We supply machine builders with ready-made stations, which they set into their own assembly cells behind their own guards. They keep asking us for a benchtop automatic screwdriving machine for small housings, and we need a design that we can supply from stock.

1. Work: flat housings of 153.6 x 189.6 mm with corners of radius 5, up to 40 mm tall. Screws may sit anywhere in plan, with seats 10 to 40 mm above the underside.
2. Screws: M3 x 8 pan head with cross recess, tightened to 0.5 N m. Some sit in wells of 9 mm bore, 25 mm deep.
3. Pace: one screw every 4 s, two shifts a day. The operator reloads one housing while another is being screwed.
4. A screw left standing 1 mm proud must be reported.
5. The bit returns to a taught position within 0.1 mm. Holders for the work can be changed over and go back to their place within the same 0.1 mm.
6. Payload: 5 kg at each work position and 3 kg on the vertical axis.
7. Room in the cell, with everything moving: 1,000 mm wide, 700 mm deep and 900 mm high, leaving aside supply leads and anything held in the hand. Mass up to 80 kg.
8. Supplies: 230 V single phase, and compressed air at 0.6 MPa.
9. On an emergency stop the head must neither drop nor go on pressing.
10. The setter teaches hole positions from where he can see the bit. The operator changes a worn bit without taking the head apart.
11. Volume: 300 machines a year.

The maker is a general machine builder with its own turning, milling, sheet metal, routing, welding and assembly. Regular suppliers provide castings, extrusions, mouldings, gears, springs, circuit boards, coatings and standard automation parts.

---

**What the work asks of the machine**

The bit must reach every point of two housings and a place where screws wait. A screw of 0.5 mm pitch and 8 mm length takes 16 turns, about 1 s at 1,000 rpm. Of the 4 s allowed, 3 s remain for picking, two crossings and the vertical moves. The 9 mm wells limit everything at the tip: a 5.6 mm head leaves only 1.7 mm around it.

**Two tables under one crossing head**

Reloading during work needs two positions that move independently. I weigh two layouts.

- *A gantry that travels over fixed work.* It moves columns and beam (about 12 kg) plus a loaded head of about 12 kg. A 110 N drive gives that 4.6 m/s², and the operator would reach in under a moving beam.
- *A fixed gantry with a table under each housing.* Each drive moves about 9 kg: saddle and table 1.8, fixture 2.2, payload 5. The same 110 N gives 12 m/s², and the loaded table stands still at the front.

The second wins. At the front end of its 300 mm travel the nest lies 15 mm ahead of the bit's line.

The screw presenter stands between the tables on that line. Fixtures centred on their tables would run into its pedestal, so they sit 36 mm outward on the left and 52 mm on the right. The nests' outer walls are then 556 mm apart, which sets the X travel.

**Getting a screw into a 9 mm well**

Jaws around the screw would have to open inside the well, with 1.7 mm a side for jaw and movement. A vacuum tip needs no movement there. Mine is 7.8 mm in diameter and stands free for 34 mm below its lock nut. The bit runs in a bronze bush with 0.08 mm of play, and this narrow gap also seals the vacuum. The tip's bore is 5.2 mm, so the 5 mm bit draws out downward.

**Pressing with a spring**

The Z motor could follow the screw down, but the force would then depend on position errors. Instead Z stops above the hole, and an air cylinder feeds the driver 15 mm through a spring.

- The spring's rate is about 1.95 N/mm. Seated, it is compressed 20 mm and gives 39 N; the driver's weight adds a little.
- A return spring opposes with 32 N at full feed. The cylinder must give 39 + 32 = 71 N, and at 0.5 MPa it gives 86 N (173 mm² x 0.5).
- With a seated screw the driver has gone down 10 mm, and a flag clears a light by 0.5 mm. A screw more than 0.5 mm proud keeps the light covered.

Driver and nozzle share one miniature rail on two blocks. The nozzle gives way by 10 mm, so the bit can follow the screw out of the tip.

**One drive for four axes**

A ball screw of 10 mm lead would turn at 4,800 rpm for 800 mm/s, where a stepper has little torque left. A 20-tooth pulley of 3 mm pitch moves 60 mm a turn and needs 800 rpm. All axes therefore share a 57 mm closed-loop stepper, a 15 mm steel-corded belt and 15 mm profile rails.

| Axis | Available, rated / peak | Load |
|---|---|---|
| X | 110 / 157 N | 12 kg at 9 m/s² |
| Y, each | 110 / 157 N | 9 kg at 12 m/s² |
| Z | 88 / 126 N | 6.3 kg: 62 N of weight, leaving 4.1 m/s² |

The masses are estimates. Only Z has a brake: 2 N m holds 209 N at the belt, against 62 N.

The X rails are 62 mm apart. If all 12 kg hung at the bit, 193 mm ahead, the moment would be 23 N m, or about 370 N a block; such blocks are rated at about 11 kN. Each table runs on one rail with two blocks. The worst roll, from a centred load and screw pressure at the left nest's outer edge, is about 10 N m, against roughly 100 N m a block.

**Frame**

Beam, base sides and axis housings are 6063 extrusions, because one section can carry rail seats, screw ports or ledges along its whole length. The columns are plain hollow sections of the same alloy. Rail seats are skimmed afterwards. The beam is 104 mm high. With I about 3 x 10⁶ mm⁴ over 678 mm, 118 N bends it about 0.004 mm (FL³/48EI) before its windows are cut. Dowels place it on the columns.

**Plates, sheet, fixtures and turned pieces**

- Saddles, carriage and head pieces are 6061, milled mostly in two set-ups, so their features face two opposite sides and edge threads follow in a jig.
- Flat plates are laser-cut, then countersunk or tapped where needed.
- Tray, hood and hood wall are sheet steel with simple folds; the rear cover is flat sheet.
- Fixtures are routed phenolic laminate, screwed together from plates. A hole and a slot fit two 6 mm table dowels with 0.03 mm of play, and each base fits either table.
- Rods, nozzle and pins are turned from 303 stainless.

Driver, presenter, cylinder, valves, motors, rails, supplies and pendant are bought.

**Wires, hoses and stopping**

Supplies and drives sit on a tray in the base. The harness climbs the left column, and four lines cross to the head in a drag chain of 48 mm radius. Tubes, the driver's lead and a sensor's lead then loop down to the head. The hood carries no lines, so it comes off alone.

The stop button cuts driver, valves and brake current at once, and motor power 0.3 s later, when the brake has closed. A dump valve vents the feed, and the return spring lifts about 13 N of driver and nozzle with 21 N or more.

**Assembly and service**

Base frame first, then the two table units built on the bench, tray, front panel, gantry, Z unit, pedestal, covers, head and fixtures. Each endless belt is fitted with its idler and grip before it goes in. Jack screws tension the Y belts from the rear, X from the left and Z from below.

**Check against the brief**

| Need | Verdict |
|---|---|
| 1 Work area and height | Met: the bit spans both nests; a carried screw clears 40 mm work by about 20 mm |
| 2 M3, 0.5 N m, wells | Clutch to 1.6 N m, its lower end to be confirmed; 34 mm of free tip suffice, but wells are missed at worst: 0.67 mm of error against 0.6 mm round the tip |
| 3 One screw in 4 s | About 3.6 s: 2.6 s of moves and 1 s of driving; to be tested |
| 3 Loading during work | Met: separate drives, loading 15 mm ahead of the bit's line; the cell's guard must shield the hands |
| 3 Two shifts | Life to be tested |
| 4 Proud screw | 0.5 mm by geometry; switching point to be tested |
| 5 Return within 0.1 mm | Encoder step 60/4,000 = 0.015 mm, but play in chuck and bush lets the bit's end stand 0.12 mm off: a closer guide must be worked out, then tested |
| 5 Holder change | 0.03 mm play at the dowels allows about 0.07 mm at the nest's far corner; fit and wear of the laminate holes to be tested |
| 6 Payloads | Met on axis force; the 3 kg must hang on the tool plate, not on the sprung slides |
| 7 Room | Met: about 880 wide in motion, 610 deep, 820 high |
| 7 Mass | Met: about 70 kg with fixtures, by estimate |
| 8 Supplies | Met: 230 V; air regulated to 0.5 MPa |
| 9 Stop | Brake force suffices; the return spring has 8 N left for seal friction, a figure to be got from the cylinder's maker; timing to be tested |
| 10 Teaching, bit change | Bit change met: with the table back, 206 mm are free below the tip for the 120 mm bit. Teaching: the pendant's lead is drawn about 0.4 m long; a working length must be set |
| 11 300 a year | Suits these processes; not costed |

**Trade-offs I accept, and what stays open**

- Each X rail has a single block, so stiffness against twisting about the vertical must be measured at the bit.
- The chain and the tube loops swing past the columns at the ends of X. The machine is 746 mm wide over the columns, but needs the 880.
- Below about 0.41 MPa the feed no longer completes its stroke with a seated screw; the pressure switch must be set above that.
- The Y motors hang 8 mm above the tray, so changing one means removing the tray or lifting the table unit.
- The housing has 0.2 mm of play a side in its nest, on top of the axes' own error. Between opposite corners that makes 0.57 mm, or 0.67 with the 0.1 that the brief allows the bit. It stays open: the nest needs a spring to hold the housing in one corner, which isn't in the model yet.

design.py (build123d, millimetres) builds the pieces and their assembly, and ends with product, the parts list, where each made piece names the folder of its shop programs. Its other words: bodies: what moves as one, the first standing still; joins: how the copies of a body hold; joints: a tree, each at 0 in the pose drawn; stops: copies that meet at the end of a range; loops: pins that close a linkage; couples: gears, screws, belts and cables; springs: their two ends; cables: drawn only; order: each copy with the way it comes from, and how far; show: about six seconds of the product at work; beside: lies by the product; carries: the load of its use; yearly: how many are made in a year; spec: the ratings, loads, sizes and flows of such a product; drives: what moves each axis; tools: tool points with their payload; tolerances: datums, sizes and fits that matter, by piece. Part 1 of 5:

FILE: design.py
"""Benchtop screwdriving robot: a fixed gantry with X and Z, two Y tables, a floating vacuum head and a screw presenter."""

from collections import defaultdict
from contextlib import contextmanager
from math import asin, cos, degrees, pi, radians, sin, tan

from build123d import *


X, Y, Z = Vector(1, 0, 0), Vector(0, 1, 0), Vector(0, 0, 1)
CUT, BOTH = Mode.SUBTRACT, (-1, 1)
LEFT, RIGHT = BOTH
SEAM = 0.5

# Metric fasteners
PITCH = {3: 0.5, 4: 0.7, 5: 0.8, 6: 1, 8: 1.25}
CLEAR = {3: 3.4, 4: 4.5, 5: 5.5, 6: 6.6, 8: 9}
HEAD_D = {3: 5.5, 4: 7, 5: 8.5, 6: 10, 8: 13}
CBORE = {3: 6, 4: 7.5, 5: 9.5, 6: 11}
KEY = {3: 2.5, 4: 3, 5: 4, 6: 5, 8: 6}
CSK = 2.24  # ISO 10642 head, in diameters

# Base. Its frame: on the centre line, at the seam behind the front profile, level with the underside.
BASE_W, BASE_L, BASE_H, FOOT_H = 678, 540, 114, 20
NOSE_D, NOSE_SLOPE, NOSE_STEP, NOSE_SETBACK, NOSE_WALL = 60, 40, 35, 12, 3
NOSE_PORTS = [(47, 107.5, 270), (6.5, 41.5, 45), (52, 6.5, 90)]
CAP_T, CAP_LAP = 5, 20
SIDE_WEB, SIDE_RIM, SIDE_RECESS, LEDGE_T = 10, 14, (30, 88), 6
DECK_LEDGE, CROSS_LEDGE, FLOOR_LEDGE, FLOOR_LEDGE_T = 27, 50, 45, 8
SIDE_SCREW_Z = (18, 100)
DECK_T, DECK_INSET, DECK_SCREW_Y = 5, 7, (14, 270, 526)
DECK_SCREW_X = 67  # from a Y unit's middle: beside its cover, where a driver reaches them
DECK_HOLE_AT = Vector(0, BASE_L - 60)  # for the presenter's lead
CROSS_W, CROSS_T, CROSS_Y, CROSS_BOLT_X = 50, 15, (100, 420), 296
TRAY_T, TRAY_LIP, TRAY_LIP_W, TRAY_SCREW_X, TRAY_SCREW_Y, FOOT_Y = 2, 16, 570, 312, (15, 185, 355, 525), (50, 490)
REAR_T = 2
BUTTON_X, BUTTON_D, STOP_X, STOP_D = (-260, 68, 119.5, 171, 274), 19, 222.5, 22
KEYPAD_X, KEYPAD, KEYPAD_HOLE = -119, (156, 52), (140, 40)
ROCKER_AT, ROCKER_HOLE = (261, 18), (28, 22)
DSUB_AT, DSUB_HOLE, DSUB_PITCH = (-260, 16), (19.5, 11.5), 25  # nine-pin D-sub

# Electrics on the tray: middle and turn, and length x width x height. Their plugs lie under the side decks or just inside the rear cover
BOARD_AT, BOARD, STANDOFF_H = (-110, 470), (180, 110, 1.6), 10
BOARD_HOLES = [Vector(x, s * y) for x, y in ((-85, 50), (13, 36), (85, 50)) for s in BOTH]
SOCKETS = {"head": (-62, 46), "X": (-35, 46), "Z": (-16, 46), "Y1": (3, 46), "Y2": (22, 46), "safety": (43, 46), "fan": (61, 46), "supply": (78, 28),
           "driver": (-78, 24), "X home": (-78, 4), "pendant": (-66, -46), "keypad": (-46, -46), "buttons": (-22, -46), "presenter": (4, -46), "Y1 home": (22, -46), "Y2 home": (40, -46), "air": (58, -46)}
DRIVE_AT, DRIVE = {axis: (-250, 70 + 123 * k, 90) for k, axis in enumerate(("Y2", "Y1", "X", "Z"))}, (118, 76, 34)
MOTOR_PSU_AT, MOTOR_PSU = (235, 295, -90), (235, 115, 30)
LOGIC_PSU_AT, LOGIC_PSU = (240, 95, -90), (149, 97, 30)
TOOL_PSU_AT, TOOL_PSU = (75, 458, 90), (140, 70, 45)
RELAY_AT, RELAY = (10, 473, 90), (110, 45, 55)
TERMINAL_AT, TERMINAL = (130, 483, 90), (90, 22, 18)
EARTH_BAR_AT, EARTH_BAR = (160, 452, 90), (110, 14, 12)
UNIT_EAR, CLINCH_HOLE = 2, {3: 4.2, 4: 5.4}  # holes for self-clinching standoffs and nuts
TRAY_EARTHS = {"inlet": (270, 430), "rear": (235, 430), "bar": (200, 430), "front": (20, 55)}
REAR_EARTH, FRONT_EARTH, SIDE_EARTH = (255, 92), (-30, 30), (301, 235)
INLET_AT, INLET_HOLE, INLET_PITCH = (255, 55), (28, 32), 36  # IEC C14 with fuse drawer
FAN_AT, FAN, FAN_T, FAN_PITCH, VENT_X = (188, 57), 60, 25, 50, -240

# Linear axes. Each has a frame on the rail's seat: y along the travel toward the motor, z away from the seat.
FLOOR_T, WALL = 7, 3.5
RAIL_W, RAIL_H, RAIL_PITCH, RAIL_SUNK = 15, 15, 60, 5.3  # HGR15 rail
BLOCK_W, BLOCK_L, BLOCK_H, BLOCK_HOLES, BLOCK_GAP = 34, 61.4, 28, 26, 65  # HGH15CA block
MOTOR, MOTOR_HOLES, MOTOR_PILOT, SHAFT_D, SHAFT_L, SHAFT_FLAT = 57, 47.14, 38.1, 8, 21, 3.5  # NEMA 23
MOTOR_L, BRAKE_MOTOR_L, MOTOR_FLANGE = 84, 111, 6
TEETH, BELT_PITCH, PULLEY_D, FLANGE_D = 20, 3, 18.34, 23  # HTD 3M
BELT_Z, BELT_BACK, WHEEL_Z = (4.5, 19.5), 10.4, (3, 21)
IDLER_HUB_D, IDLER_HUB_Z, FLANGE_T = 8, (2.5, 21.5), 1
PIN_D, PRESS, SLIP = 6, 0.02, 0.03
PIN_PRESS, PIN_SLIP = PIN_D - PRESS, PIN_D + SLIP  # holes for a dowel
PIN_SEAT, PIN_JOURNAL, PIN_HEAD = PIN_D + PRESS, PIN_D - SLIP, (8, 1)  # the idler's pin is tight in the fork's upper lug only
FORK_W, FORK_H, FORK_TAIL, FORK_BACK, FORK_FOOT, FORK_SLOTS, FORK_LEAD, JACK_Z = 24, 26, 30, (-18, -13), 11, (7, -24), 0.8, 5.5
NUT_PLATE = (FORK_W, 8, 6)
ANCHOR_L, ANCHOR_LAND, ANCHOR_BACK, ANCHOR_LEG, ANCHOR_Z, ANCHOR_HEAD_Z = 22, 10.3, -7.5, 1, 4, 21
ANCHOR_SCREWS, ANCHOR_SUNK, JAW_T, JAW_SCREWS = (-3, 6), 6.5, 3, (6.5, 23.5)
ANCHOR_SHOULDER, TOOTH_W, TOOTH_DEPTH = BELT_Z[1] + SEAM, 1.7, 1.2  # the grooves pinch the 1.8 wide teeth of the HTD 3M belt, so that the grip has no play
SADDLE_T, SADDLE_SUNK, Y_SADDLE_L, Z_SADDLE_L, CARRIAGE_L = 12, 4.5, 160, 130, 86
SADDLE_NOTCH, SADDLE_NOTCH_R = (40, 12), 6.5  # where the buffers meet the Y saddle
FLAG_L, FLAG_H, FLAG_FOOT, FLAG_T, FLAG_SCREWS = 20, 12, 17, 1, ((-6.5, -13), 4.5)
SENSOR_W, SENSOR_PITCH, SENSOR_EAR, SENSOR_LAP = 13, 14, 3, 2  # at home the flag covers the light by the lap
BUFFER_D, BUFFER_L, BUFFER_STUD, BUFFER_X, BUFFER_Z, OVERRUN = 15, 15, 6, -22, 33, 3  # end on to the saddle, and free to give 4
BUFFER_BLOCK, BUFFER_FOOT, BUFFER_SCREW_X = (36, 15, BUFFER_Z + BUFFER_D / 2), (12, 10), 13
RIB_W, RIB_H, SEAT_STOCK = 3.5, 3, 0.5
GUARD_X, GUARD_Y, GUARD_H, GUARD_PITCH = (-6, 0), (-291, 296), 18, 240  # fills the nips between the X belt's strands
RAIL_X, BELT_X, FLAG_X, FLAG_Y, MOUNT_X = -18, 14, 35, 31, 37  # Y and Z
X_TRAVEL, Y_TRAVEL, Z_TRAVEL = 556, 300, 100  # X takes the bit from the outer wall of one nest to that of the other
MM_A_TURN = TEETH * BELT_PITCH


class Layout:
    """Where the drive pieces of one axis lie in its frame.

    start: the slide's middle at the idler's end of the travel; strike: its length between the faces that meet the buffers.
    Home is at the end that the flag looks to; lead: from the home switch to the hole for its lead.
    """

    def __init__(self, rails, blocks, rail_l, start, travel, strike, grip, idler_y, belt_l, flag, lead):
        middle, home = start + travel / 2, 1 if flag[1] > 0 else -1
        self.rail_l, self.start, self.travel, self.grip, self.belt_x, self.belt_l, self.flag = rail_l, start, travel, Vector(grip), grip[0], belt_l, flag
        self.centres = (belt_l - MM_A_TURN) / 2
        self.rails = [Vector(x, middle) for x in rails]
        self.blocks = [Vector(x, y) for x in rails for y in blocks]
        self.buffers = dict(zip(BOTH, [Vector(BUFFER_X, middle + end * ((travel + strike) / 2 + OVERRUN + BUFFER_L), BUFFER_Z) for end in BOTH]))
        self.idler, self.motor = Vector(self.belt_x, idler_y), Vector(self.belt_x, idler_y + self.centres)
        self.sensor = Vector(flag[0], middle + flag[1] + home * ((travel + FLAG_L) / 2 - SENSOR_LAP))
        self.lead = self.sensor + Vector(lead)


TWO_BLOCKS = (BLOCK_GAP / 2, -BLOCK_GAP / 2)
X_AXIS = Layout((-31, 31), (0,), 634, -X_TRAVEL / 2, X_TRAVEL, CARRIAGE_L, (0, 1.5), -306, 1290, (31, -42), (-12.5, -2))
Y_AXIS = Layout((RAIL_X,), TWO_BLOCKS, 444, 134, Y_TRAVEL, Y_SADDLE_L - 2 * SADDLE_NOTCH[1], (BELT_X, 0), 49, 960, (FLAG_X, -FLAG_Y), (0, -18))
Z_AXIS = Layout((RAIL_X,), TWO_BLOCKS, 240, 83, Z_TRAVEL, Z_SADDLE_L, (BELT_X, 0), 37.5, 531, (FLAG_X, FLAG_Y), (0, 17))

# Y units. Their motors are at the front, so that the belts are tensioned from the rear.
Y_APART, Y_W, Y_WALL_H, END_T = 314, 104, 27, 2
Y_L, Y_SEAT_Z = BASE_L - 2 * END_T, 101
Y_COVER_W, Y_COVER_TOP, Y_COVER_LIP, COVER_T = 124, 45, 36, 3
Y_PORT, Y_COVER_PORT = (46, 23), (57, 40)
UPSTAND_W, Y_SADDLE_LAND, Y_SADDLE_GROOVE = 12, Y_W - 3, Y_COVER_LIP - 1.5
TABLE_W, TABLE_L, TABLE_T, TABLE_GRID, TABLE_Z = 150, 200, 8, 25, Y_COVER_TOP + 1.5
TABLE_POSE, TABLE_DOWEL_L = {LEFT: Y_TRAVEL, RIGHT: Y_TRAVEL - 53}, 12

# Fixtures
FIX_W, FIX_L, FIX_T, FIX_TOP_T, FIX_RIB_L, FIX_SCREW_Y, FIX_R = 205, 228, 10, 12, 220, 95, 4.5
RISER_X, RISER_H, FIX_WALL_X, FIX_WALL_H = 72, 30, 93, 70
NEST, NEST_DEPTH, NEST_LEAD, NEST_WINDOW, NEST_WINDOW_X = (154, 190), 4, 1.5, (38, 172), 43
NEST_LANE, NEST_LANE_DEPTH, NEST_NOTCH, NEST_NOTCH_Y = (24, 68), 6.5, (38, 14), 97
FIX_OFFSET, FIX_BACK, FIX_BOLT_Y = {LEFT: -36, RIGHT: 52}, 16, (-50, 75)
FIX_PIN_DEPTH, FIX_PIN_SLOT = 6, 2

# Pedestal and presenter
POST, POST_H, POST_X, POST_Y, POST_SLOT = 30, 135, 63, (218, 425), 8.2  # 30 x 30 profile, slot 8
PEDESTAL_W, PEDESTAL_L, PEDESTAL_T, PEDESTAL_Y = 156, 250, 10, 194
ANGLE, ANGLE_T, ANGLE_HOLE = 28, 4, 17
FEEDER_W, FEEDER_L, FEEDER_H, FEEDER_DECK, FEEDER_STEP, FEEDER_FOOT, FEEDER_Y = 128, 226, 151, 76, 109, 9, 12
FEEDER_FEET = [Vector(s * 40, FEEDER_Y + y) for s in BOTH for y in (25, 180)]
FEEDER_SETTING = 6  # the pickup point is set on the bit's line, and the stop bar then locked against the presenter
STOP_BAR = (62, 8, 14)

# Gantry
COLUMN_W, COLUMN_D, COLUMN_FACE, COLUMN_Y, COLUMN_CAP_T, GROOVE_Y = 34, 110, 7, 495, 2, 24
COLUMN_BOLT_Y, COLUMN_BOLT_Z, ACCESS_D = 33, (22, 94), 12
HARNESS_D, HARNESS_Z = 32, 52
BEAM_Z, BEAM_H, BEAM_SEAT_Y, BEAM_LIP, BEAM_LIP_T = 588, 104, 483, 26, 2.5
BEAM_BACK = COLUMN_Y + COLUMN_D / 2 - BEAM_SEAT_Y
BEAM_PORTS = [(s * 41, z) for s in BOTH for z in (-12, -53)]
BEAM_PINS, BEAM_PIN_D, BEAM_PIN_L, BEAM_PIN_IN = [(s * 42, -FLOOR_T / 2) for s in BOTH], 4, 12, 8
BEAM_PIN_PRESS, BEAM_PIN_SLIP = BEAM_PIN_D - PRESS, BEAM_PIN_D + SLIP
COLUMN_H = BEAM_Z + BEAM_H / 2 - FOOT_H - COLUMN_CAP_T
FASCIA_H, FASCIA_FLAT, FASCIA_D, FASCIA_BEVEL, FASCIA_T, FASCIA_SCREWS, FASCIA_CAP_L = 84, 62, 20, 6, 2.5, (364, 16), 18
CARRIAGE_H, CARRIAGE_ARM, CARRIAGE_TOP, CARRIAGE_ROOM, CARRIAGE_ROOM_R = 110, 10, 75, (98, 48), 6.5
HEAD_SHIFT, Z_MOUNT_X = sum(FIX_OFFSET.values()) / 2, (-37, 30)  # the bit is as far right of the carriage's middle as the nests are of the base's
REGULATOR_Z, REGULATOR_PITCH, AIR_HOLES = 330, 130, [Vector(x, 190, -BEAM_BACK) for x in (20, 0)]
DUMP_Z, DUMP_VALVE, DUMP_HOLES = 445, (22, 24, 70), (5, 20)
HOSE_DROP = Vector(330, 660, 260)  # the supply hose comes down behind the right fixture's way

# Z unit
HEAD_X, Z_BOTTOM, Z_W, Z_L, Z_WALL_H, Z_COVER_W = 5, 454, 106, 305, 48, 76
Z_SEAT_Y = BEAM_SEAT_Y - CARRIAGE_TOP - FLOOR_T
Z_PORTS, Z_COVER_PORT = [(47, 6), (47, 20)], (30, 44.5)
Z_SADDLE_TOP, Z_UPSTAND, TOOL_SCREW_X, TOOL_SCREW_PITCH = 49, (39, 48.5), 44, 37
Z_FOOT_T, ROOF_T, ROOF_BACK = 6, 8, 139
HOOD_T, HOOD_H, HOOD_X, HOOD_SCREW_Z = 1.5, 99, {LEFT: -20, RIGHT: 70}, (-30, -74)
HOOD_LAP, HOOD_NUT_AT = 18, Vector(HOOD_X[LEFT] + 9.5, -70, -ROOF_BACK - SEAM)
GROMMET_AT, GROMMET = Vector(HOOD_X[LEFT], -74, -45), (44, 14)
AIR_X, VALVE_Z, EJECTOR_Z, AIR_PITCH = 56.5, -30, -74, 26
JUNCTION_AT, JUNCTION, JUNCTION_PITCH, JUNCTION_SOCKETS = Vector(13, 0, -128), (60, 22, 17), 40, 12

# Drag chain, 18 x 28 inside
LINK_P, LINK_H, LINK_W, LINK_PLATE, LINK_PIN = 32, 22, 38, 2.4, 7
CHAIN_X, CHAIN_END_X, CHAIN_Y, CHAIN_LINKS, CHAIN_R = -196, 92, 515, 23, 48
CHAIN_END_L, CHAIN_END_SCREWS, CHAIN_FLOOR = 29, (24, 8), 2
CHAIN_LANES = {"air": -10, "driver": -4, "Z motor": 4.5, "head": 10.5}
TIE_X, TIE_Y, TIE_LOOP, COMB_Z = -15, 7, (12, 9), (-5.5, -3.5)  # each end has a comb, to which the lines are tied in pairs
CHAIN_HOLE_X, CHAIN_GROMMET, BRACKET_T = -262, (44, 26), 2

# Head. Its frame: on the bit's axis, level with the underside of the driver clamp.
BIT_Y, HEAD_Z, TOOL_PLATE_T = 290, 500, 10
PLATE_Y = Z_SEAT_Y - Z_SADDLE_TOP - TOOL_PLATE_T - BIT_Y
PLATE_X, PLATE_TOP, PLATE_SHOULDERS, PLATE_EAR = (-54, 62), 209, (60, 72), (-81, 92, 130)
TONGUE_X, TONGUE_END, TAIL_W, TAIL_END = (-29, 39), -50, 24, -80
TOOL_SLOT, TOOL_SLOT_SHIFT, TOOL_SLOT_SUNK = 8, 2, 4
MINI_RAIL_L, MINI_RAIL_H, MINI_RAIL_PITCH, MINI_RAIL_SUNK, MINI_RAIL_Z = 176, 10, 40, 4.5, 10  # MGN15 rail
MINI_H, MINI_W, LONG_BLOCK, SHORT_BLOCK = 16, 32, (58.8, 25, 25), (42.1, 25, 20)  # MGN15H and MGN15C: length, holes
DRIVER_BLOCK_Z, NOZZLE_BLOCK_Z = 46, -38
SLIDE_W, SLIDE_H, SLIDE_T, SLIDE_SUNK = 54, 68, 8, 3.5
SLIDE_Y = PLATE_Y - MINI_H - SLIDE_T
SLIDE_MID = SLIDE_Y + SLIDE_T / 2
DRIVER_D, CLAMP_T, CLAMP_FRONT, CLAMP_RIGHT, CLAMP_SLIT, CLAMP_SCREW_X, PINCH_X, PINCH_SUNK = 33, 10, -24, 29, 1.2, 19, 23, 7
NOZZLE_PLATE_W, NOZZLE_PLATE_Z, ARM_W, ARM_T, ARM_FRONT, ARM_FOOT, ARM_SCREW_X = 60, (-60, -22), 30, 8, -14, (56, 6), 22.5
FEED_STROKE, FLOAT, FLOAT_SEATED, NOZZLE_GIVE = 15, 15, 5, 10
FEED_FORCE = 86  # newtons: 0.5 MPa on the ring between bore 16 and the 6 mm through rod
FLOAT_SENSOR_Z, FLOAT_FLAG_Z, FLOAT_FLAG_PITCH, FLOAT_SETTING = 90, 46, 8, 5
CYLINDER_X, CYLINDER_Z, MOUNT_T, MOUNT_W, MOUNT_SCREW_X = -62, 104, 8, 36, (-74, -58)  # ISO 6432, bore 16: nose M16 x 1.5
PUSHER_Z, PUSHER_T, PUSHER_TOP, PUSHER_D, PUSHER_LEG, PUSHER_SCREW_Z = 12, 10, 52, 22, 8, (28, 46)
PUSHER_HEEL = -SLIDE_W / 2 - CYLINDER_X
ROD_COLLAR_T, ROD_THREAD = 4, 12
ROD_TOP, ROD_L, ROD_D, ROD_NECK, ROD_COLLAR, ROD_SEAT, CLIP_D, CLIP_T = 80, 109, 7, 10, 15, 17, 5, 0.7
FLOAT_SPRING = {"outer": 13.5, "wire": 1.4, "active_coils": 11, "free_length": 56, "fitted_length": ROD_TOP - ROD_SEAT - PUSHER_Z - PUSHER_T}
NOZZLE_SPRING = {"outer": 7, "wire": 0.6, "active_coils": 11, "free_length": 30, "fitted_length": -NOZZLE_PLATE_Z[1]}
STROKE_NUT, STROKE_NUT_BORE = (15, 44), (10.5, 32)  # it houses the spring that lifts the driver when the air is off
RETURN_SPRING = {"outer": 9.5, "wire": 1, "active_coils": 24, "free_length": 79, "fitted_length": FEED_STROKE + STROKE_NUT_BORE[1]}
NOZZLE_D, NOZZLE_L, NOZZLE_FLATS, SPIGOT_D, SPIGOT_L, SPIGOT_PLAIN, PORT_Z, ROOM_D = 18, 30, 16, 12, 15, 7, -14, 6
BIT_D, BIT_NECK, BUSH_D, BUSH_L, BUSH_BORE = 5, 4, 8, 12, 5.08  # 5 mm round shank; the bush's narrow gap seals the vacuum
BUSH_FIT, ARM_BORE, CLAMP_BORE, CLIP_GROOVE = BUSH_D + 0.03, SPIGOT_D + SEAM, DRIVER_D + 0.02, CLIP_T + 0.05
TIP_D, TIP_L, TIP_IN, TIP_THREAD, TIP_PITCH, TIP_BORE, TIP_POCKET = 7.8, 44, 6, 12, 0.75, 5.2, (5.8, 2.5)  # pocket for an ISO 7045 M3 head
TIP_MOUTH = TIP_POCKET[0] + 0.8

PENDANT_AT, PENDANT_TURN = (-446, 94), -7


# ---------------------------------------------------------------- features and hole patterns


def span(width, middle=0):
    return middle - width / 2, middle + width / 2


def block(xs, ys, zs, mode=Mode.ADD):
    """A box between three pairs of limits."""
    with Locations(tuple(sum(pair) / 2 for pair in (xs, ys, zs))):
        Box(*(abs(b - a) for a, b in (xs, ys, zs)), mode=mode)


def patch(us, vs, r=0, mode=Mode.ADD):
    """A rectangle of a sketch between two pairs of limits."""
    w, h = abs(us[1] - us[0]), abs(vs[1] - vs[0])
    with Locations((sum(us) / 2, sum(vs) / 2)):
        RectangleRounded(w, h, r, mode=mode) if r else Rectangle(w, h, mode=mode)


def outline(*corners, mode=Mode.ADD):
    """A polygon of a sketch, whichever way round its corners are given."""
    area = sum(a[0] * b[1] - b[0] * a[1] for a, b in zip(corners, corners[1:] + corners[:1]))
    Polygon(*(corners if area > 0 else corners[::-1]), align=None, mode=mode)


def screw_port(at, m, opening, boss):
    """An open screw port of an extruded section, at the core size of its thread."""
    with Locations(Pos(*at) * Rot(0, 0, opening)):
        Circle(boss / 2)
        Circle((m - PITCH[m]) / 2, mode=CUT)
        outline((0, 0), (boss / 2, -boss / 2 * tan(radians(28))), (boss / 2, boss / 2 * tan(radians(28))), mode=CUT)


def aim(spot, way):
    """The place at a spot whose z runs along way."""
    return Location(Plane(origin=spot, z_dir=way))


def rod(d, spots, way, length, mode=Mode.ADD):
    with Locations(*[aim(spot, way) for spot in spots]):
        Cylinder(d / 2, length, align=(Align.CENTER, Align.CENTER, Align.MIN), mode=mode)


def disc(d, zs, mode=Mode.ADD):
    """A cylinder on the z axis between two heights."""
    rod(d, [Z * min(zs)], Z, abs(zs[1] - zs[0]), mode)


def drill(d, spots, way, depth):
    rod(d, spots, way, depth, CUT)


def tap(m, spots, way, depth):
    """Blind tapped holes, with the core drilled three pitches further."""
    drill(m, spots, way, depth)
    drill(m - PITCH[m], spots, way, depth + 3 * PITCH[m])


def counterbore(m, spots, way, depth, sunk):
    drill(CLEAR[m], spots, way, depth)
    drill(CBORE[m], spots, way, sunk)


def cone(mouth, d, spots, way):
    """A 90 degree cone from mouth down to d: a countersink or a lead-in."""
    with Locations(*[aim(spot, way) for spot in spots]):
        Cone(mouth / 2, d / 2 - 0.1, (mouth - d) / 2 + 0.1, align=(Align.CENTER, Align.CENTER, Align.MIN), mode=CUT)


def countersink(m, spots, way, depth):
    drill(CLEAR[m], spots, way, depth)
    cone(CSK * m, CLEAR[m], spots, way)


def hexagon(af, z):
    with BuildSketch(Plane.XY.offset(z)) as sketch:
        RegularPolygon(af / 2, 6, major_radius=False)
    return sketch.sketch


def rounded(plane, size, r, *spots):
    """Rounded rectangles on a plane."""
    with BuildSketch(plane) as sketch:
        with Locations(*(spots or [(0, 0)])):
            RectangleRounded(*size, r)
    return sketch.sketch


def flange(root, out, up, t, height):
    """The section of a square bend of inside radius t and its leg. root: on the sheet's underside, where the bend begins."""
    with BuildSketch(Plane(origin=root, x_dir=out, z_dir=out.cross(up))) as sketch:
        with Locations((0, 2 * t)):
            Circle(2 * t)
            Circle(t, mode=CUT)
        patch((0, 2 * t), (0, 2 * t), mode=Mode.INTERSECT)
        patch((t, 2 * t), (2 * t, height))
    return sketch.sketch


def near(sketch, *spots):
    return [v for v in sketch.vertices() if any(abs(v.X - x) + abs(v.Y - y) < 0.01 for x, y in spots)]


def shifted(spots, by):
    return [Vector(spot) + by for spot in spots]


def corners(w, h, middle=Vector()):
    return [middle + Vector(a * w / 2, b * h / 2) for a in BOTH for b in BOTH]


def pair(apart, way, middle=Vector()):
    return [Vector(middle) + way * (s * apart / 2) for s in BOTH]


def rail_holes(length, pitch):
    count = int((length - 15) // pitch) + 1
    return [Y * (pitch * (k - (count - 1) / 2)) for k in range(count)]


def rail_spots(axis):
    return [rail + hole for rail in axis.rails for hole in rail_holes(axis.rail_l, RAIL_PITCH)]


def block_spots(axis):
    return [spot for middle in axis.blocks for spot in corners(BLOCK_HOLES, BLOCK_HOLES, middle)]


def on_tray(place, spot):
    """A spot of a unit that stands on the tray."""
    x, y, turn = place
    return Vector(x, y) + Vector(spot).rotate(Axis.Z, turn)


def on_column(side, spots):
    """Spots of the beam's section, on a column's inner face."""
    return [Vector(-side * COLUMN_W / 2, BEAM_SEAT_Y - up - COLUMN_Y, BEAM_Z - across - FOOT_H) for across, up in spots]


def column_spots(side):
    """On a column's inner face: its bolts to the base, its bolts to the beam, and the X jack screw."""
    low = [Vector(-side * COLUMN_W / 2, s * COLUMN_BOLT_Y, z) for s in BOTH for z in COLUMN_BOLT_Z]
    return low, on_column(side, BEAM_PORTS), on_column(side, [(X_AXIS.belt_x, JACK_Z)] * (side == LEFT))


SADDLE_TOP = BLOCK_H + SADDLE_T
CROSS_Z = Y_SEAT_Z - FLOOR_T - CROSS_T
DECK_Z = BASE_H - DECK_T
MID_DECK_W = Y_APART - Y_W - 2 * SEAM
SIDE_DECK_W = (BASE_W - Y_APART - Y_W) / 2 - SIDE_RIM - 2 * SEAM
SIDE_DECK_X = (Y_APART + Y_W + SIDE_DECK_W) / 2 + SEAM
MID_DECK_SPOTS = [Vector(s * (Y_APART / 2 - DECK_SCREW_X), y, DECK_T) for s in BOTH for y in DECK_SCREW_Y]
SIDE_DECK_SPOTS = [Vector(x, y - BASE_L / 2, DECK_T) for x in (Y_APART / 2 + DECK_SCREW_X - SIDE_DECK_X, SIDE_DECK_W / 2 - DECK_INSET) for y in DECK_SCREW_Y]
MOTOR_SPOTS = corners(MOTOR_HOLES, MOTOR_HOLES)
FORK_SPOTS = pair(2 * FORK_SLOTS[0], X, Y * FORK_SLOTS[1])
ANCHOR_SPOTS = pair(2 * ANCHOR_SCREWS[1], Y, X * ANCHOR_SCREWS[0])
JAW_SPOTS = pair(2 * JAW_SCREWS[0], Y, (ANCHOR_LAND, 0, JAW_SCREWS[1]))
GUARD_SPOTS = [Vector(sum(GUARD_X) / 2, k * GUARD_PITCH) for k in (-1, 0, 1)]
BUFFER_BLOCK_SPOTS = pair(2 * BUFFER_SCREW_X, X, -Y * BUFFER_FOOT[0] / 2)
FLAG_SPOTS = [Vector(x, FLAG_SCREWS[1]) for x in FLAG_SCREWS[0]]
CROSS_SPOTS = corners(2 * CROSS_BOLT_X, CROSS_W / 2, Z * CROSS_T)
CHANNEL_SPOTS = [spot for middle in pair(Y_APART, X) for spot in pair(2 * MOUNT_X, X, middle)]
TRAY_SPOTS = [Vector(s * TRAY_SCREW_X, y) for s in BOTH for y in TRAY_SCREW_Y]
FOOT_SPOTS = [Vector(s * TRAY_SCREW_X, y) for s in BOTH for y in FOOT_Y]
REAR_SPOTS = [Vector(s * (BASE_W - SIDE_WEB) / 2, z) for s in BOTH for z in SIDE_SCREW_Z]
REAR_JACK_SPOTS = pair(Y_APART, X, (-BELT_X, Y_SEAT_Z + JACK_Z))
FAN_SPOTS, INLET_SPOTS = corners(FAN_PITCH, FAN_PITCH, Vector(FAN_AT)), pair(INLET_PITCH, X, INLET_AT)
POST_SPOTS = [Vector(s * POST_X, y) for y in POST_Y for s in BOTH]
ANGLE_SPOTS = shifted(POST_SPOTS[:2], -Y * (POST / 2 + ANGLE_HOLE))
STOP_BAR_SPOTS = pair(40, X, Y * (FEEDER_Y - STOP_BAR[1] / 2))
Y_END_SPOTS = [Vector(s * x, 0, z) for s in BOTH for x, z in (Y_PORT, Y_COVER_PORT)]
Z_END_SPOTS = [Vector(s * x, 0, z) for s in BOTH for x, z in (*Z_PORTS, Z_COVER_PORT)]
TABLE_SPOTS = [Vector(s * (TABLE_W - UPSTAND_W) / 2, y) for s in BOTH for y in (-50, 0, 50)]
TABLE_DOWEL_SPOTS, FIX_BOLT_SPOTS = pair(7 * TABLE_GRID, Y), [Y * y for y in FIX_BOLT_Y]
RISER_SPOTS, FIX_WALL_SPOTS = corners(2 * RISER_X, 2 * FIX_SCREW_Y), corners(2 * FIX_WALL_X, 2 * FIX_SCREW_Y)
COLUMN_CAP_SPOTS = pair(COLUMN_D - COLUMN_FACE, Y)
REGULATOR_AT = Vector(4, COLUMN_D / 2, REGULATOR_Z)
REGULATOR_SPOTS = pair(REGULATOR_PITCH, Z, REGULATOR_AT)
DUMP_AT, DUMP_SPOTS = REGULATOR_AT + Z * (DUMP_Z - REGULATOR_Z), [Vector(s * DUMP_HOLES[0], 0, s * DUMP_HOLES[1]) for s in BOTH]
Z_MOUNT_SPOTS = [spot for x in Z_MOUNT_X for spot in pair(CARRIAGE_H - CARRIAGE_ARM, Y, (x, BEAM_Z - Z_BOTTOM))]
ROOF_UNIT_SPOTS = [spot for z in (VALVE_Z, EJECTOR_Z) for spot in pair(AIR_PITCH, Z, (AIR_X, ROOF_T, z))] + pair(JUNCTION_PITCH, X, JUNCTION_AT + Y * ROOF_T)
TOOL_SPOTS = [Vector(s * TOOL_SCREW_X, TOOL_SCREW_PITCH * (k - 1.5)) for s in BOTH for k in range(4)]
Z_POSE = Z_AXIS.start + Z_TRAVEL
MINI_RAIL_SPOTS = [Vector(0, PLATE_Y, MINI_RAIL_Z + hole.Y) for hole in rail_holes(MINI_RAIL_L, MINI_RAIL_PITCH)]
DRIVER_BLOCK_SPOTS = [Vector(p.X, SLIDE_Y, DRIVER_BLOCK_Z + p.Y) for p in corners(*LONG_BLOCK[1:])]
NOZZLE_BLOCK_SPOTS = [Vector(p.X, SLIDE_Y, NOZZLE_BLOCK_Z + p.Y) for p in corners(*SHORT_BLOCK[1:])]
CLAMP_SPOTS = pair(2 * CLAMP_SCREW_X, X, (0, SLIDE_Y, CLAMP_T / 2))
ARM_SPOTS = pair(2 * ARM_SCREW_X, X, (0, SLIDE_Y, ARM_T / 2))
MOUNT_SPOTS = [Vector(x, PLATE_Y, CYLINDER_Z - MOUNT_T / 2) for x in MOUNT_SCREW_X]
PUSHER_SPOTS = [Vector(-SLIDE_W / 2, SLIDE_MID, z) for z in PUSHER_SCREW_Z]
CYLINDER_AT, PUSHER_AT = Vector(CYLINDER_X, SLIDE_MID, CYLINDER_Z), Vector(CYLINDER_X, SLIDE_MID, PUSHER_Z)
FLOAT_SENSOR_AT = Vector((SLIDE_W + FLAG_T) / 2, PLATE_Y, FLOAT_SENSOR_Z)
FLOAT_SENSOR_SPOTS, FLOAT_FLAG_SPOTS = pair(SENSOR_PITCH, Z, FLOAT_SENSOR_AT), pair(FLOAT_FLAG_PITCH, Z, (SLIDE_W / 2, SLIDE_MID, FLOAT_FLAG_Z))


def link_angles(start, length):
    """The slope of each link, for a bend that begins so many links from the fixed end and is so many links long."""
    return [180 * min(max((k + 0.5 - start) / length, 0), 1) for k in range(CHAIN_LINKS)]


def chain_pins(angles):
    pins = [Vector(CHAIN_X, CHAIN_Y, BEAM_Z + BEAM_H / 2 + LINK_H / 2)]
    for angle in angles:
        pins.append(pins[-1] + Vector(cos(radians(angle)), 0, sin(radians(angle))) * LINK_P)
    return pins


def rolled_to(end):
    """The slope of each link, with the chain rolled along the beam until its last pin is at end."""
    start, length = (CHAIN_LINKS + (end.X - CHAIN_X - pi * CHAIN_R) / LINK_P) / 2, pi * CHAIN_R / LINK_P
    for _ in range(40):
        miss = end - chain_pins(link_angles(start, length))[-1]
        longer = miss.Z * pi / 2 / LINK_P
        start, length = start + (miss.X / LINK_P - longer) / 2, length + longer
    return link_angles(start, length)


CHAIN_END = Vector(CHAIN_END_X, CHAIN_Y, Z_BOTTOM + Z_L + ROOF_T - LINK_H / 2)
CHAIN_BEND = 2 * degrees(asin(LINK_P / 2 / CHAIN_R))
LINK_ANGLES = rolled_to(CHAIN_END)
CHAIN_PINS = chain_pins(LINK_ANGLES)
CHAIN_END_SPOTS = pair(2 * CHAIN_END_SCREWS[1], Y, -X * CHAIN_END_SCREWS[0])
CHAIN_GROMMET_AT = Vector(WALL - BEAM_H / 2, CHAIN_HOLE_X, BEAM_SEAT_Y - CHAIN_Y)
BRACKET_X, BRACKET_SPOTS = (-46, -7), pair(24, Y, -X * 40)  # from the chain's last pin
ROOF_PIN = Vector(CHAIN_END_X - HEAD_X, ROOF_T - LINK_H / 2, Z_SEAT_Y - CHAIN_Y)
CHAIN_WAY = (ROOF_PIN.X - CHAIN_END_L - 1, ROOF_PIN.X), (ROOF_T - LINK_H - 1, ROOF_T), (-ROOF_BACK, ROOF_PIN.Z + LINK_W / 2 + 1)  # out of roof and hood


def hood_spots(side):
    return [Vector(HOOD_X[side], ROOF_T / 2, z) for z in HOOD_SCREW_Z]


# ---------------------------------------------------------------- base


def side_section(side):
    inward = lambda a, b: (-side * a, -side * b)
    with BuildSketch(Plane.XZ) as section:
        patch(inward(0, SIDE_WEB), (0, BASE_H))
        patch(inward(0, SIDE_RIM), (DECK_Z, BASE_H))
        patch(inward(0, DECK_LEDGE), (DECK_Z - LEDGE_T, DECK_Z))
        patch(inward(0, CROSS_LEDGE), (CROSS_Z - FLOOR_LEDGE_T, CROSS_Z))
        patch(inward(0, FLOOR_LEDGE), (TRAY_T, TRAY_T + FLOOR_LEDGE_T))
        patch(inward(0, 1.5), SIDE_RECESS, mode=CUT)
        patch(inward(7.5, 11.5), (BASE_H - 2, BASE_H), mode=CUT)
    return section.sketch


def make_side_profile(side):
    column = COLUMN_Y - NOSE_D
    across = lambda x: side * (x - BASE_W / 2)
    with BuildPart() as profile:
        extrude(side_section(side), BASE_L, dir=Y)
        block((0, -side * CAP_T), (0, CAP_LAP + SEAM), (0, BASE_H), CUT)
        drill(4, [(0, CAP_LAP / 2, z) for z in SIDE_SCREW_Z], -side * X, SIDE_WEB)
        drill(6, [(0, column + s * COLUMN_BOLT_Y, z) for s in BOTH for z in COLUMN_BOLT_Z], -side * X, SIDE_WEB)
        drill(PIN_PRESS, [(0, column, z) for z in COLUMN_BOLT_Z], -side * X, SIDE_WEB)
        drill(4, [(-side * (SIDE_RIM + SEAM + DECK_INSET), y, DECK_Z) for y in DECK_SCREW_Y], -Z, LEDGE_T)
        drill(6, [spot for y in CROSS_Y for spot in pair(CROSS_W / 2, Y, (across(CROSS_BOLT_X), y, CROSS_Z))], -Z, FLOOR_LEDGE_T)
        drill(4, [(across(SIDE_EARTH[0]), SIDE_EARTH[1], CROSS_Z)], -Z, FLOOR_LEDGE_T)
        drill(4, [(across(TRAY_SCREW_X), y, TRAY_T) for y in TRAY_SCREW_Y], Z, FLOOR_LEDGE_T)
        drill(8, [(across(TRAY_SCREW_X), y, TRAY_T) for y in FOOT_Y], Z, FLOOR_LEDGE_T)
        tap(4, [(-side * SIDE_WEB / 2, BASE_L, z) for z in SIDE_SCREW_Z], -Y, 10)
        if side == LEFT:
            drill(HARNESS_D, [(0, column, HARNESS_Z)], X, SIDE_WEB)
    return profile.part


def make_left_side():
    return make_side_profile(LEFT)


def make_right_side():
    return make_side_profile(RIGHT)


def make_cross_member():
    with BuildPart() as member:
        block(span(2 * CROSS_BOLT_X + 28), span(CROSS_W), (0, CROSS_T))
        counterbore(6, CROSS_SPOTS, -Z, CROSS_T, 7)
        counterbore(5, CHANNEL_SPOTS, Z, CROSS_T, 5.5)
    return member.part


def nose_corners(inset, back):
    mitre = inset * tan(radians(22.5))
    return [(back, BASE_H - inset), (NOSE_SLOPE + mitre, BASE_H - inset), (inset, BASE_H - NOSE_SLOPE - mitre), (inset, NOSE_STEP + inset),
            (NOSE_SETBACK + inset, NOSE_STEP + inset), (NOSE_SETBACK + inset, inset), (back, inset)]


def nose_section():
    with BuildSketch(Plane.YZ) as section:
        outline(*nose_corners(0, NOSE_D - SEAM))
        outline(*nose_corners(NOSE_WALL, NOSE_D), mode=CUT)
        for y, z, opening in NOSE_PORTS:
            screw_port((y, z), 4, opening, 10 if opening == 45 else 8.5)
    return section.sketch


PANEL = Plane(origin=(0, NOSE_SLOPE / 2, BASE_H - NOSE_SLOPE / 2), x_dir=X, z_dir=Z - Y)
APRON = Plane.XZ.offset(-NOSE_SETBACK)


def make_front_profile():
    with BuildPart() as profile:
        extrude(nose_section(), BASE_W / 2 - CAP_T, both=True)
        with BuildSketch(PANEL):
            with Locations(*[(x, 0) for x in BUTTON_X]):
                Circle(BUTTON_D / 2 + 0.1)
            with Locations((STOP_X, 0)):
                Circle(STOP_D / 2 + 0.15)
            with Locations((KEYPAD_X, 0)):
                RectangleRounded(*KEYPAD_HOLE, 3.5)
        extrude(amount=-NOSE_WALL, mode=CUT)
        extrude(rounded(APRON, ROCKER_HOLE, 2.2, ROCKER_AT), -NOSE_WALL, mode=CUT)
        extrude(rounded(APRON, DSUB_HOLE, 2.5, DSUB_AT), -NOSE_WALL, mode=CUT)
        drill(3, pair(DSUB_PITCH, X, APRON.from_local_coords(DSUB_AT)), Y, NOSE_WALL)
        drill(CLEAR[4], [FRONT_EARTH], Z, NOSE_WALL)
        for s in BOTH:
            drill(4, [(s * (BASE_W / 2 - CAP_T), y, z) for y, z, _ in NOSE_PORTS], -s * X, 10)
    return profile.part


def make_front_cap(side):
    with BuildPart() as cap:
        with BuildSketch(Plane.YZ):
            outline(*nose_corners(0, NOSE_D + CAP_LAP))
        extrude(amount=-side * CAP_T)
        countersink(4, [(0, y, z) for y, z, _ in NOSE_PORTS] + [(0, NOSE_D + CAP_LAP / 2, z) for z in SIDE_SCREW_Z], -side * X, CAP_T)
    return cap.part


def make_left_front_cap():
    return make_front_cap(LEFT)


def make_right_front_cap():
    return make_front_cap(RIGHT)


def make_middle_deck():
    with BuildPart() as deck:
        block(span(MID_DECK_W), (0, BASE_L - SEAM), (0, DECK_T))
        countersink(4, MID_DECK_SPOTS, -Z, DECK_T)
        drill(CLEAR[8], POST_SPOTS, Z, DECK_T)
        drill(5, ANGLE_SPOTS, Z, DECK_T)
        drill(ACCESS_D, [DECK_HOLE_AT], Z, DECK_T)
    return deck.part


def make_side_deck():
    wing = (Y_APART + Y_COVER_W) / 2 + 1 - SIDE_DECK_X
    with BuildPart() as deck:
        block(span(SIDE_DECK_W), span(BASE_L - 2 * SEAM), (0, DECK_T))
        for s in BOTH:  # the deck is a hatch: it lifts past the Y end plates
            block((-SIDE_DECK_W / 2, wing), (s * (BASE_L / 2 - END_T - 1), s * BASE_L / 2), (0, DECK_T), CUT)
        countersink(4, SIDE_DECK_SPOTS, -Z, DECK_T)
    return deck.part


TRAY_UNITS = [*[("Stepper drive", DRIVE, place) for place in DRIVE_AT.values()], ("Motor supply", MOTOR_PSU, MOTOR_PSU_AT), ("Logic supply", LOGIC_PSU, LOGIC_PSU_AT),
              ("Driver supply", TOOL_PSU, TOOL_PSU_AT), ("Safety relay", RELAY, RELAY_AT), ("Terminal block", TERMINAL, TERMINAL_AT), ("Earth bar", EARTH_BAR, EARTH_BAR_AT)]
UNIT_SPOTS = [on_tray(place, ear) for _, size, place in TRAY_UNITS for ear in pair(size[0] - 6, X)]
STANDOFF_SPOTS = shifted(BOARD_HOLES, Vector(BOARD_AT))


def make_tray():
    with BuildPart() as tray:
        block(span(BASE_W - 2 * SIDE_WEB - 2), (1, BASE_L - 1), (0, TRAY_T))
        for edge, out in ((1, -1), (BASE_L - 1, 1)):
            root = edge - out * 2 * TRAY_T
            block(span(TRAY_LIP_W), (edge, root), (0, TRAY_T), CUT)
            with BuildSketch():
                with Locations(*pair(TRAY_LIP_W + 3, X, Y * edge)):
                    SlotOverall(14, 3, rotation=90)
            extrude(amount=TRAY_T, mode=CUT)
            extrude(flange(Y * root, Y * out, Z, TRAY_T, TRAY_LIP), TRAY_LIP_W / 2, both=True)
        drill(CLEAR[4] + SEAM, TRAY_SPOTS, Z, TRAY_T)
        drill(CLEAR[8], FOOT_SPOTS, Z, TRAY_T)
        drill(CLEAR[4], TRAY_EARTHS.values(), Z, TRAY_T)
        drill(CLINCH_HOLE[4], UNIT_SPOTS, Z, TRAY_T)
        drill(CLINCH_HOLE[3], STANDOFF_SPOTS, Z, TRAY_T)
    return tray.part


def make_rear_cover():
    with BuildPart() as cover:
        with BuildSketch():
            patch(span(BASE_W), (0, BASE_H), 2)
            with Locations(FAN_AT):
                with GridLocations(7, 0, 6, 1):
                    SlotOverall(50, 4, rotation=90, mode=CUT)
            with Locations((VENT_X, FAN_AT[1])):
                with GridLocations(7, 0, 10, 1):
                    SlotOverall(50, 4, rotation=90, mode=CUT)
            with Locations(INLET_AT):
                RectangleRounded(*INLET_HOLE, 2, mode=CUT)
        extrude(amount=-REAR_T)
        drill(CLEAR[4] + SEAM, REAR_SPOTS, -Z, REAR_T)
        drill(CLEAR[4], FAN_SPOTS + [REAR_EARTH], -Z, REAR_T)
        drill(CLEAR[3], INLET_SPOTS, -Z, REAR_T)
        drill(CLEAR[8], REAR_JACK_SPOTS, -Z, REAR_T)  # round the heads of the Y jack screws
    return cover.part


# ---------------------------------------------------------------- pieces that all linear axes share


def rail_seats(axis, stock):
    """The rib that the first rail lies against, and the stock that the extrusion has there and under each rail."""
    edge = axis.rails[0].X - RAIL_W / 2
    patch((edge - RIB_W, edge + stock), (0, RIB_H))
    if stock:
        for rail in axis.rails:
            patch(span(RAIL_W, rail.X), (0, stock))


def buffer_block_place(axis, end):
    return Pos(axis.buffers[end] - Z * BUFFER_Z) * Rot(0, 0, 90 - 90 * end)


def floor_holes(axis, block_ends, fork_hole=4):
    """Threads for rail, buffer blocks, home switch and motor, the motor's pilot, and the holes for the idler fork."""
    drill(4, rail_spots(axis) + shifted(MOTOR_SPOTS, axis.motor), -Z, FLOOR_T)
    drill(fork_hole, shifted(FORK_SPOTS, axis.idler), -Z, FLOOR_T)
    for end in block_ends:
        drill(5, [(buffer_block_place(axis, end) * Pos(spot)).position for spot in BUFFER_BLOCK_SPOTS], -Z, FLOOR_T)
    drill(3, pair(SENSOR_PITCH, Y, axis.sensor), -Z, FLOOR_T)
    drill(CLEAR[8], [axis.lead], -Z, FLOOR_T)
    drill(MOTOR_PILOT + 0.2, [axis.motor], -Z, FLOOR_T)


def saddle_holes(axis):
    """Screw seats for the rail blocks and the belt anchor, and threads for the flag."""
    counterbore(4, shifted(block_spots(axis), Z * SADDLE_TOP), -Z, SADDLE_T, SADDLE_SUNK)
    counterbore(4, shifted(ANCHOR_SPOTS, axis.grip + Z * SADDLE_TOP), -Z, SADDLE_T, ANCHOR_SUNK)
    tap(3, shifted(FLAG_SPOTS, Vector(*axis.flag, BLOCK_H)), Z, 6)


FORK_GAP = (IDLER_HUB_Z[0], IDLER_HUB_Z[1] + 0.2)
RIB_RELIEF = span(2 * (BUFFER_X - RAIL_X + RAIL_W / 2 + RIB_W) + 1.5), (-BUFFER_FOOT[0], BUFFER_BLOCK[1]), (0, RIB_H + SEAM)


def make_idler_fork():
    with BuildPart() as fork:
        with BuildSketch(Plane.YZ) as side:
            patch((FORK_BACK[0], PIN_D), (0, FORK_H))
            patch((-FORK_TAIL, FORK_BACK[0]), (0, FORK_FOOT))
            patch((FORK_BACK[1], PIN_D), FORK_GAP, mode=CUT)
            chamfer(near(side, *[(PIN_D, z) for z in FORK_GAP]), FORK_LEAD)
        extrude(amount=FORK_W / 2, both=True)
        with BuildSketch():
            with Locations(*FORK_SPOTS):
                SlotCenterToCenter(4, CLEAR[4], rotation=90)
        extrude(amount=FORK_FOOT, mode=CUT)
        disc(PIN_D, (0, FORK_H), CUT)
        drill(4, [(0, -FORK_TAIL, JACK_Z)], Y, FORK_TAIL + FORK_BACK[1])
    return fork.part


def make_idler_pin():
    with BuildPart() as pin:
        disc(PIN_JOURNAL, (SEAM, FORK_GAP[1]))
        chamfer(pin.edges().sort_by(Axis.Z)[0], 0.5)
        disc(PIN_SEAT, (FORK_GAP[1], FORK_H))
        disc(PIN_HEAD[0], (FORK_H, FORK_H + PIN_HEAD[1]))
    return pin.part


def make_nut_plate():
    with BuildPart() as plate:
        block(span(NUT_PLATE[0]), span(NUT_PLATE[1], FORK_SLOTS[1]), (0, NUT_PLATE[2]))
        drill(4, FORK_SPOTS, Z, NUT_PLATE[2])
    return plate.part


def make_buffer_block():
    width, depth, height = BUFFER_BLOCK
    with BuildPart() as stop:
        block(span(width), (0, depth), (0, height))
        block(span(width), (-BUFFER_FOOT[0], 0), (0, BUFFER_FOOT[1]))
        block(*RIB_RELIEF, CUT)
        drill(CLEAR[5], BUFFER_BLOCK_SPOTS, Z, BUFFER_FOOT[1])
        tap(4, [Z * BUFFER_Z], Y, BUFFER_STUD + 2)
    return stop.part

def make_belt_anchor():
    with BuildPart() as anchor:
        block((ANCHOR_BACK, ANCHOR_LAND), span(ANCHOR_L), (ANCHOR_HEAD_Z, BLOCK_H))
        block((ANCHOR_LEG, ANCHOR_LAND), span(ANCHOR_L), (ANCHOR_Z, BLOCK_H))
        block((PULLEY_D / 2, ANCHOR_LAND), span(ANCHOR_L), (ANCHOR_Z, ANCHOR_SHOULDER), CUT)
        with BuildSketch(Plane.YZ.offset(PULLEY_D / 2)):  # grooves for seven of the belt's teeth
            with Locations((0, ANCHOR_SHOULDER / 2 - 0.1)):
                with GridLocations(BELT_PITCH, 0, ANCHOR_L // BELT_PITCH, 1):
                    SlotOverall(ANCHOR_SHOULDER, TOOTH_W, rotation=90)
        extrude(amount=-TOOTH_DEPTH, mode=CUT)
        drill(4, shifted(ANCHOR_SPOTS, Z * BLOCK_H), -Z, BLOCK_H - ANCHOR_HEAD_Z)
        tap(3, JAW_SPOTS, -X, 6)
    return anchor.part


def make_belt_clamp():
    with BuildPart() as jaw:
        block((ANCHOR_LAND, ANCHOR_LAND + JAW_T), span(ANCHOR_L), (ANCHOR_Z, BLOCK_H - 0.2))
        countersink(3, shifted(JAW_SPOTS, X * JAW_T), -X, JAW_T)
    return jaw.part


def make_home_flag():
    root = -1.5 * FLAG_T
    with BuildPart() as flag:
        block((-FLAG_FOOT, root), span(FLAG_L), (-FLAG_T, 0))
        extrude(flange(X * root, X, -Z, FLAG_T, FLAG_H), FLAG_L / 2, both=True)
        drill(CLEAR[3], FLAG_SPOTS, -Z, FLAG_T)
    return flag.part


# ---------------------------------------------------------------- Y units and fixtures

Y_LEDGE_Z = DECK_Z - Y_SEAT_Z


def y_channel_section(stock=0):
    with BuildSketch(Plane.XZ) as section:
        patch(span(Y_W), (-FLOOR_T, Y_WALL_H))
        patch(span(2 * (DECK_SCREW_X + LEDGE_T)), (Y_LEDGE_Z - LEDGE_T, Y_LEDGE_Z))
        patch(span(Y_W - 2 * WALL), (0, Y_WALL_H), mode=CUT)
        rail_seats(Y_AXIS, stock)
        for s in BOTH:
            screw_port((s * Y_PORT[0], Y_PORT[1]), 3, 90 + 90 * s, 7)
    return section.sketch


def port_threads(m, ports, length, depth):
    """Both ends of the screw ports of a profile that runs along y."""
    spots = [Vector(s * x, 0, z) for s in BOTH for x, z in ports]
    drill(m, spots, Y, depth)
    drill(m, shifted(spots, Y * length), -Y, depth)


def make_y_channel():
    with BuildPart() as channel:
        extrude(y_channel_section(), Y_L, dir=Y)
        floor_holes(Y_AXIS, BOTH)
        drill(5, [(s * MOUNT_X, BASE_L - END_T - y) for s in BOTH for y in CROSS_Y], -Z, FLOOR_T)
        drill(4, [(s * DECK_SCREW_X, BASE_L - END_T - y, Y_LEDGE_Z) for s in BOTH for y in DECK_SCREW_Y], -Z, LEDGE_T)
        port_threads(3, [Y_PORT], Y_L, 8)
    return channel.part


def y_cover_section():
    with BuildSketch(Plane.XZ) as section:
        patch(span(Y_COVER_W), (Y_COVER_LIP, Y_COVER_TOP), 1)
        patch(span(2 * Y_COVER_PORT[0]), (Y_COVER_LIP, Y_COVER_TOP - COVER_T), mode=CUT)
        for s in BOTH:
            screw_port((s * Y_COVER_PORT[0], Y_COVER_PORT[1]), 3, 90 + 90 * s, 7)
    return section.sketch


def make_y_cover():
    with BuildPart() as cover:
        extrude(y_cover_section(), Y_L, dir=Y)
        port_threads(3, [Y_COVER_PORT], Y_L, 8)
        drill(CLEAR[5], shifted(FORK_SPOTS, Y_AXIS.idler + Z * Y_COVER_TOP), -Z, COVER_T)  # a key reaches the fork's screws
    return cover.part


def make_y_end_plate():
    with BuildPart() as plate:
        with BuildSketch(Plane.XZ):
            patch(span(Y_COVER_W), (BASE_H - Y_SEAT_Z + SEAM, Y_COVER_TOP), 1)
            patch(span(Y_W), (-FLOOR_T, Y_WALL_H), 1)
        extrude(amount=END_T)
        drill(CLEAR[3], Y_END_SPOTS, -Y, END_T)
        drill(CLEAR[4], [(BELT_X, 0, JACK_Z)], -Y, END_T)
    return plate.part


def make_y_saddle():
    with BuildPart() as saddle:
        with BuildSketch(Plane.XZ):
            patch(span(TABLE_W), (BLOCK_H, TABLE_Z))
            patch(span(TABLE_W - 2 * UPSTAND_W), (Y_SADDLE_GROOVE, TABLE_Z), mode=CUT)
            patch(span(Y_SADDLE_LAND), (BLOCK_H, SADDLE_TOP))
        extrude(amount=Y_SADDLE_L / 2, both=True)
        extrude(rounded(Plane.XY, (SADDLE_NOTCH[0], 2 * SADDLE_NOTCH[1]), SADDLE_NOTCH_R, *pair(Y_SADDLE_L, Y, X * BUFFER_X)), TABLE_Z, mode=CUT)
        saddle_holes(Y_AXIS)
        tap(4, shifted(TABLE_SPOTS, Z * TABLE_Z), -Z, 10)
    return saddle.part


def make_table():
    with BuildPart() as table:
        with BuildSketch():
            RectangleRounded(TABLE_W, TABLE_L, 2)
            with GridLocations(TABLE_GRID, TABLE_GRID, 5, 7):  # M5
                Circle(2.5, mode=CUT)
            with GridLocations(5 * TABLE_GRID, TABLE_GRID, 2, 8):  # M5, along both edges
                Circle(2.5, mode=CUT)
        extrude(amount=TABLE_T)
        countersink(4, shifted(TABLE_SPOTS, Z * TABLE_T), -Z, TABLE_T)
        drill(PIN_PRESS, TABLE_DOWEL_SPOTS, Z, TABLE_T)
    return table.part


def make_fixture_base():
    with BuildPart() as plate:
        extrude(rounded(Plane.XY, (FIX_W, FIX_L), 2), FIX_T)
        for offset in FIX_OFFSET.values():  # for either table: a hole and a slot for its dowels, and two bolt holes under the windows
            table = Vector(-offset, -FIX_BACK)
            front, rear = shifted(TABLE_DOWEL_SPOTS, table)
            drill(PIN_SLIP, [front], Z, FIX_PIN_DEPTH)
            with BuildSketch():
                with Locations(rear):
                    SlotCenterToCenter(FIX_PIN_SLOT, PIN_SLIP, rotation=90)
            extrude(amount=FIX_PIN_DEPTH, mode=CUT)
            drill(CLEAR[5], shifted(FIX_BOLT_SPOTS, table), Z, FIX_T)
        countersink(4, RISER_SPOTS, Z, FIX_T)
        drill(CLEAR[6], corners(2 * FIX_WALL_X, FIX_L - 24), Z, FIX_T)
    return plate.part


def make_fixture_rib(height):
    with BuildPart() as rib:
        block(span(FIX_T), span(FIX_RIB_L), (0, height))
        for z, way in ((0, Z), (height, -Z)):
            if height > RISER_H:
                tap(4, pair(2 * FIX_SCREW_Y, Y, Z * z), way, 12)
            else:
                drill(4, pair(2 * FIX_SCREW_Y, Y, Z * z), way, height)
    return rib.part


def make_fixture_riser():
    return make_fixture_rib(RISER_H)


def make_fixture_wall():
    return make_fixture_rib(FIX_WALL_H)


def make_fixture_shelf():
    with BuildPart() as plate:
        with BuildSketch():
            RectangleRounded(FIX_W, FIX_L, 2)
            patch((-72, -26), span(NEST_WINDOW[1]), FIX_R, CUT)
            for s in BOTH:
                patch((30, 61), (s * 10, s * NEST_WINDOW[1] / 2), FIX_R, CUT)
        extrude(amount=FIX_T)
        countersink(4, shifted(RISER_SPOTS, Z * FIX_T), -Z, FIX_T)
        countersink(4, FIX_WALL_SPOTS, Z, FIX_T)
    return plate.part


def make_fixture_nest():
    top = Plane.XY.offset(FIX_TOP_T)
    with BuildPart() as plate:
        extrude(rounded(Plane.XY, (FIX_W, FIX_L), 2), FIX_TOP_T)
        extrude(rounded(top, NEST, FIX_R), -NEST_DEPTH, mode=CUT)
        chamfer(plate.faces().sort_by(Axis.Z)[-1].inner_wires()[0].edges(), NEST_LEAD)  # leads the work in
        with BuildSketch(top):
            for s in BOTH:
                patch([s * x for x in NEST_LANE], span(NEST[1]), FIX_R)
        extrude(amount=-NEST_LANE_DEPTH, mode=CUT)
        extrude(rounded(top, NEST_WINDOW, FIX_R, *pair(2 * NEST_WINDOW_X, X)), -FIX_TOP_T, mode=CUT)
        extrude(rounded(top, NEST_NOTCH, FIX_R, *pair(2 * NEST_NOTCH_Y, Y)), -FIX_TOP_T, mode=CUT)
        countersink(4, shifted(FIX_WALL_SPOTS, Z * FIX_TOP_T), -Z, FIX_TOP_T)
    return plate.part


# ---------------------------------------------------------------- pedestal


def post_section():
    lip = POST / 2 - 2.2
    with BuildSketch() as section:
        RectangleRounded(POST, POST, 2)
        with PolarLocations(0, 4):
            patch((lip - 1, POST), span(POST_SLOT), mode=CUT)
            outline((lip, -8.25), (lip, 8.25), (10, 8.25), (6, 4.25), (6, -4.25), (10, -8.25), mode=CUT)
        Circle(3.4, mode=CUT)
    return section.sketch


def make_post():
    with BuildPart() as post:
        extrude(post_section(), POST_H)
        disc(8, (0, 18), CUT)
        disc(8, (POST_H - 18, POST_H), CUT)
    return post.part


def make_pedestal_plate():
    with BuildPart() as plate:
        with BuildSketch():
            patch(span(PEDESTAL_W), (0, PEDESTAL_L), 2)
            with Locations(*FEEDER_FEET, *STOP_BAR_SPOTS):
                SlotCenterToCenter(FEEDER_SETTING, CLEAR[4], rotation=90, mode=CUT)
        extrude(amount=PEDESTAL_T)
        countersink(8, shifted(POST_SPOTS, Vector(0, -PEDESTAL_Y, PEDESTAL_T)), -Z, PEDESTAL_T)
    return plate.part


def make_presenter_stop():
    with BuildPart() as bar:
        block(span(STOP_BAR[0]), span(STOP_BAR[1], STOP_BAR_SPOTS[0].Y), (0, STOP_BAR[2]))
        tap(4, STOP_BAR_SPOTS, Z, 8)
    return bar.part


# ---------------------------------------------------------------- gantry


def column_section():
    with BuildSketch() as section:
        RectangleRounded(COLUMN_W, COLUMN_D, 1.5)
        RectangleRounded(COLUMN_W - 2 * WALL, COLUMN_D - 2 * COLUMN_FACE, 0.8, mode=CUT)
        with GridLocations(COLUMN_W, 2 * GROOVE_Y, 2, 2):
            Rectangle(1.6, 2.5, mode=CUT)
    return section.sketch
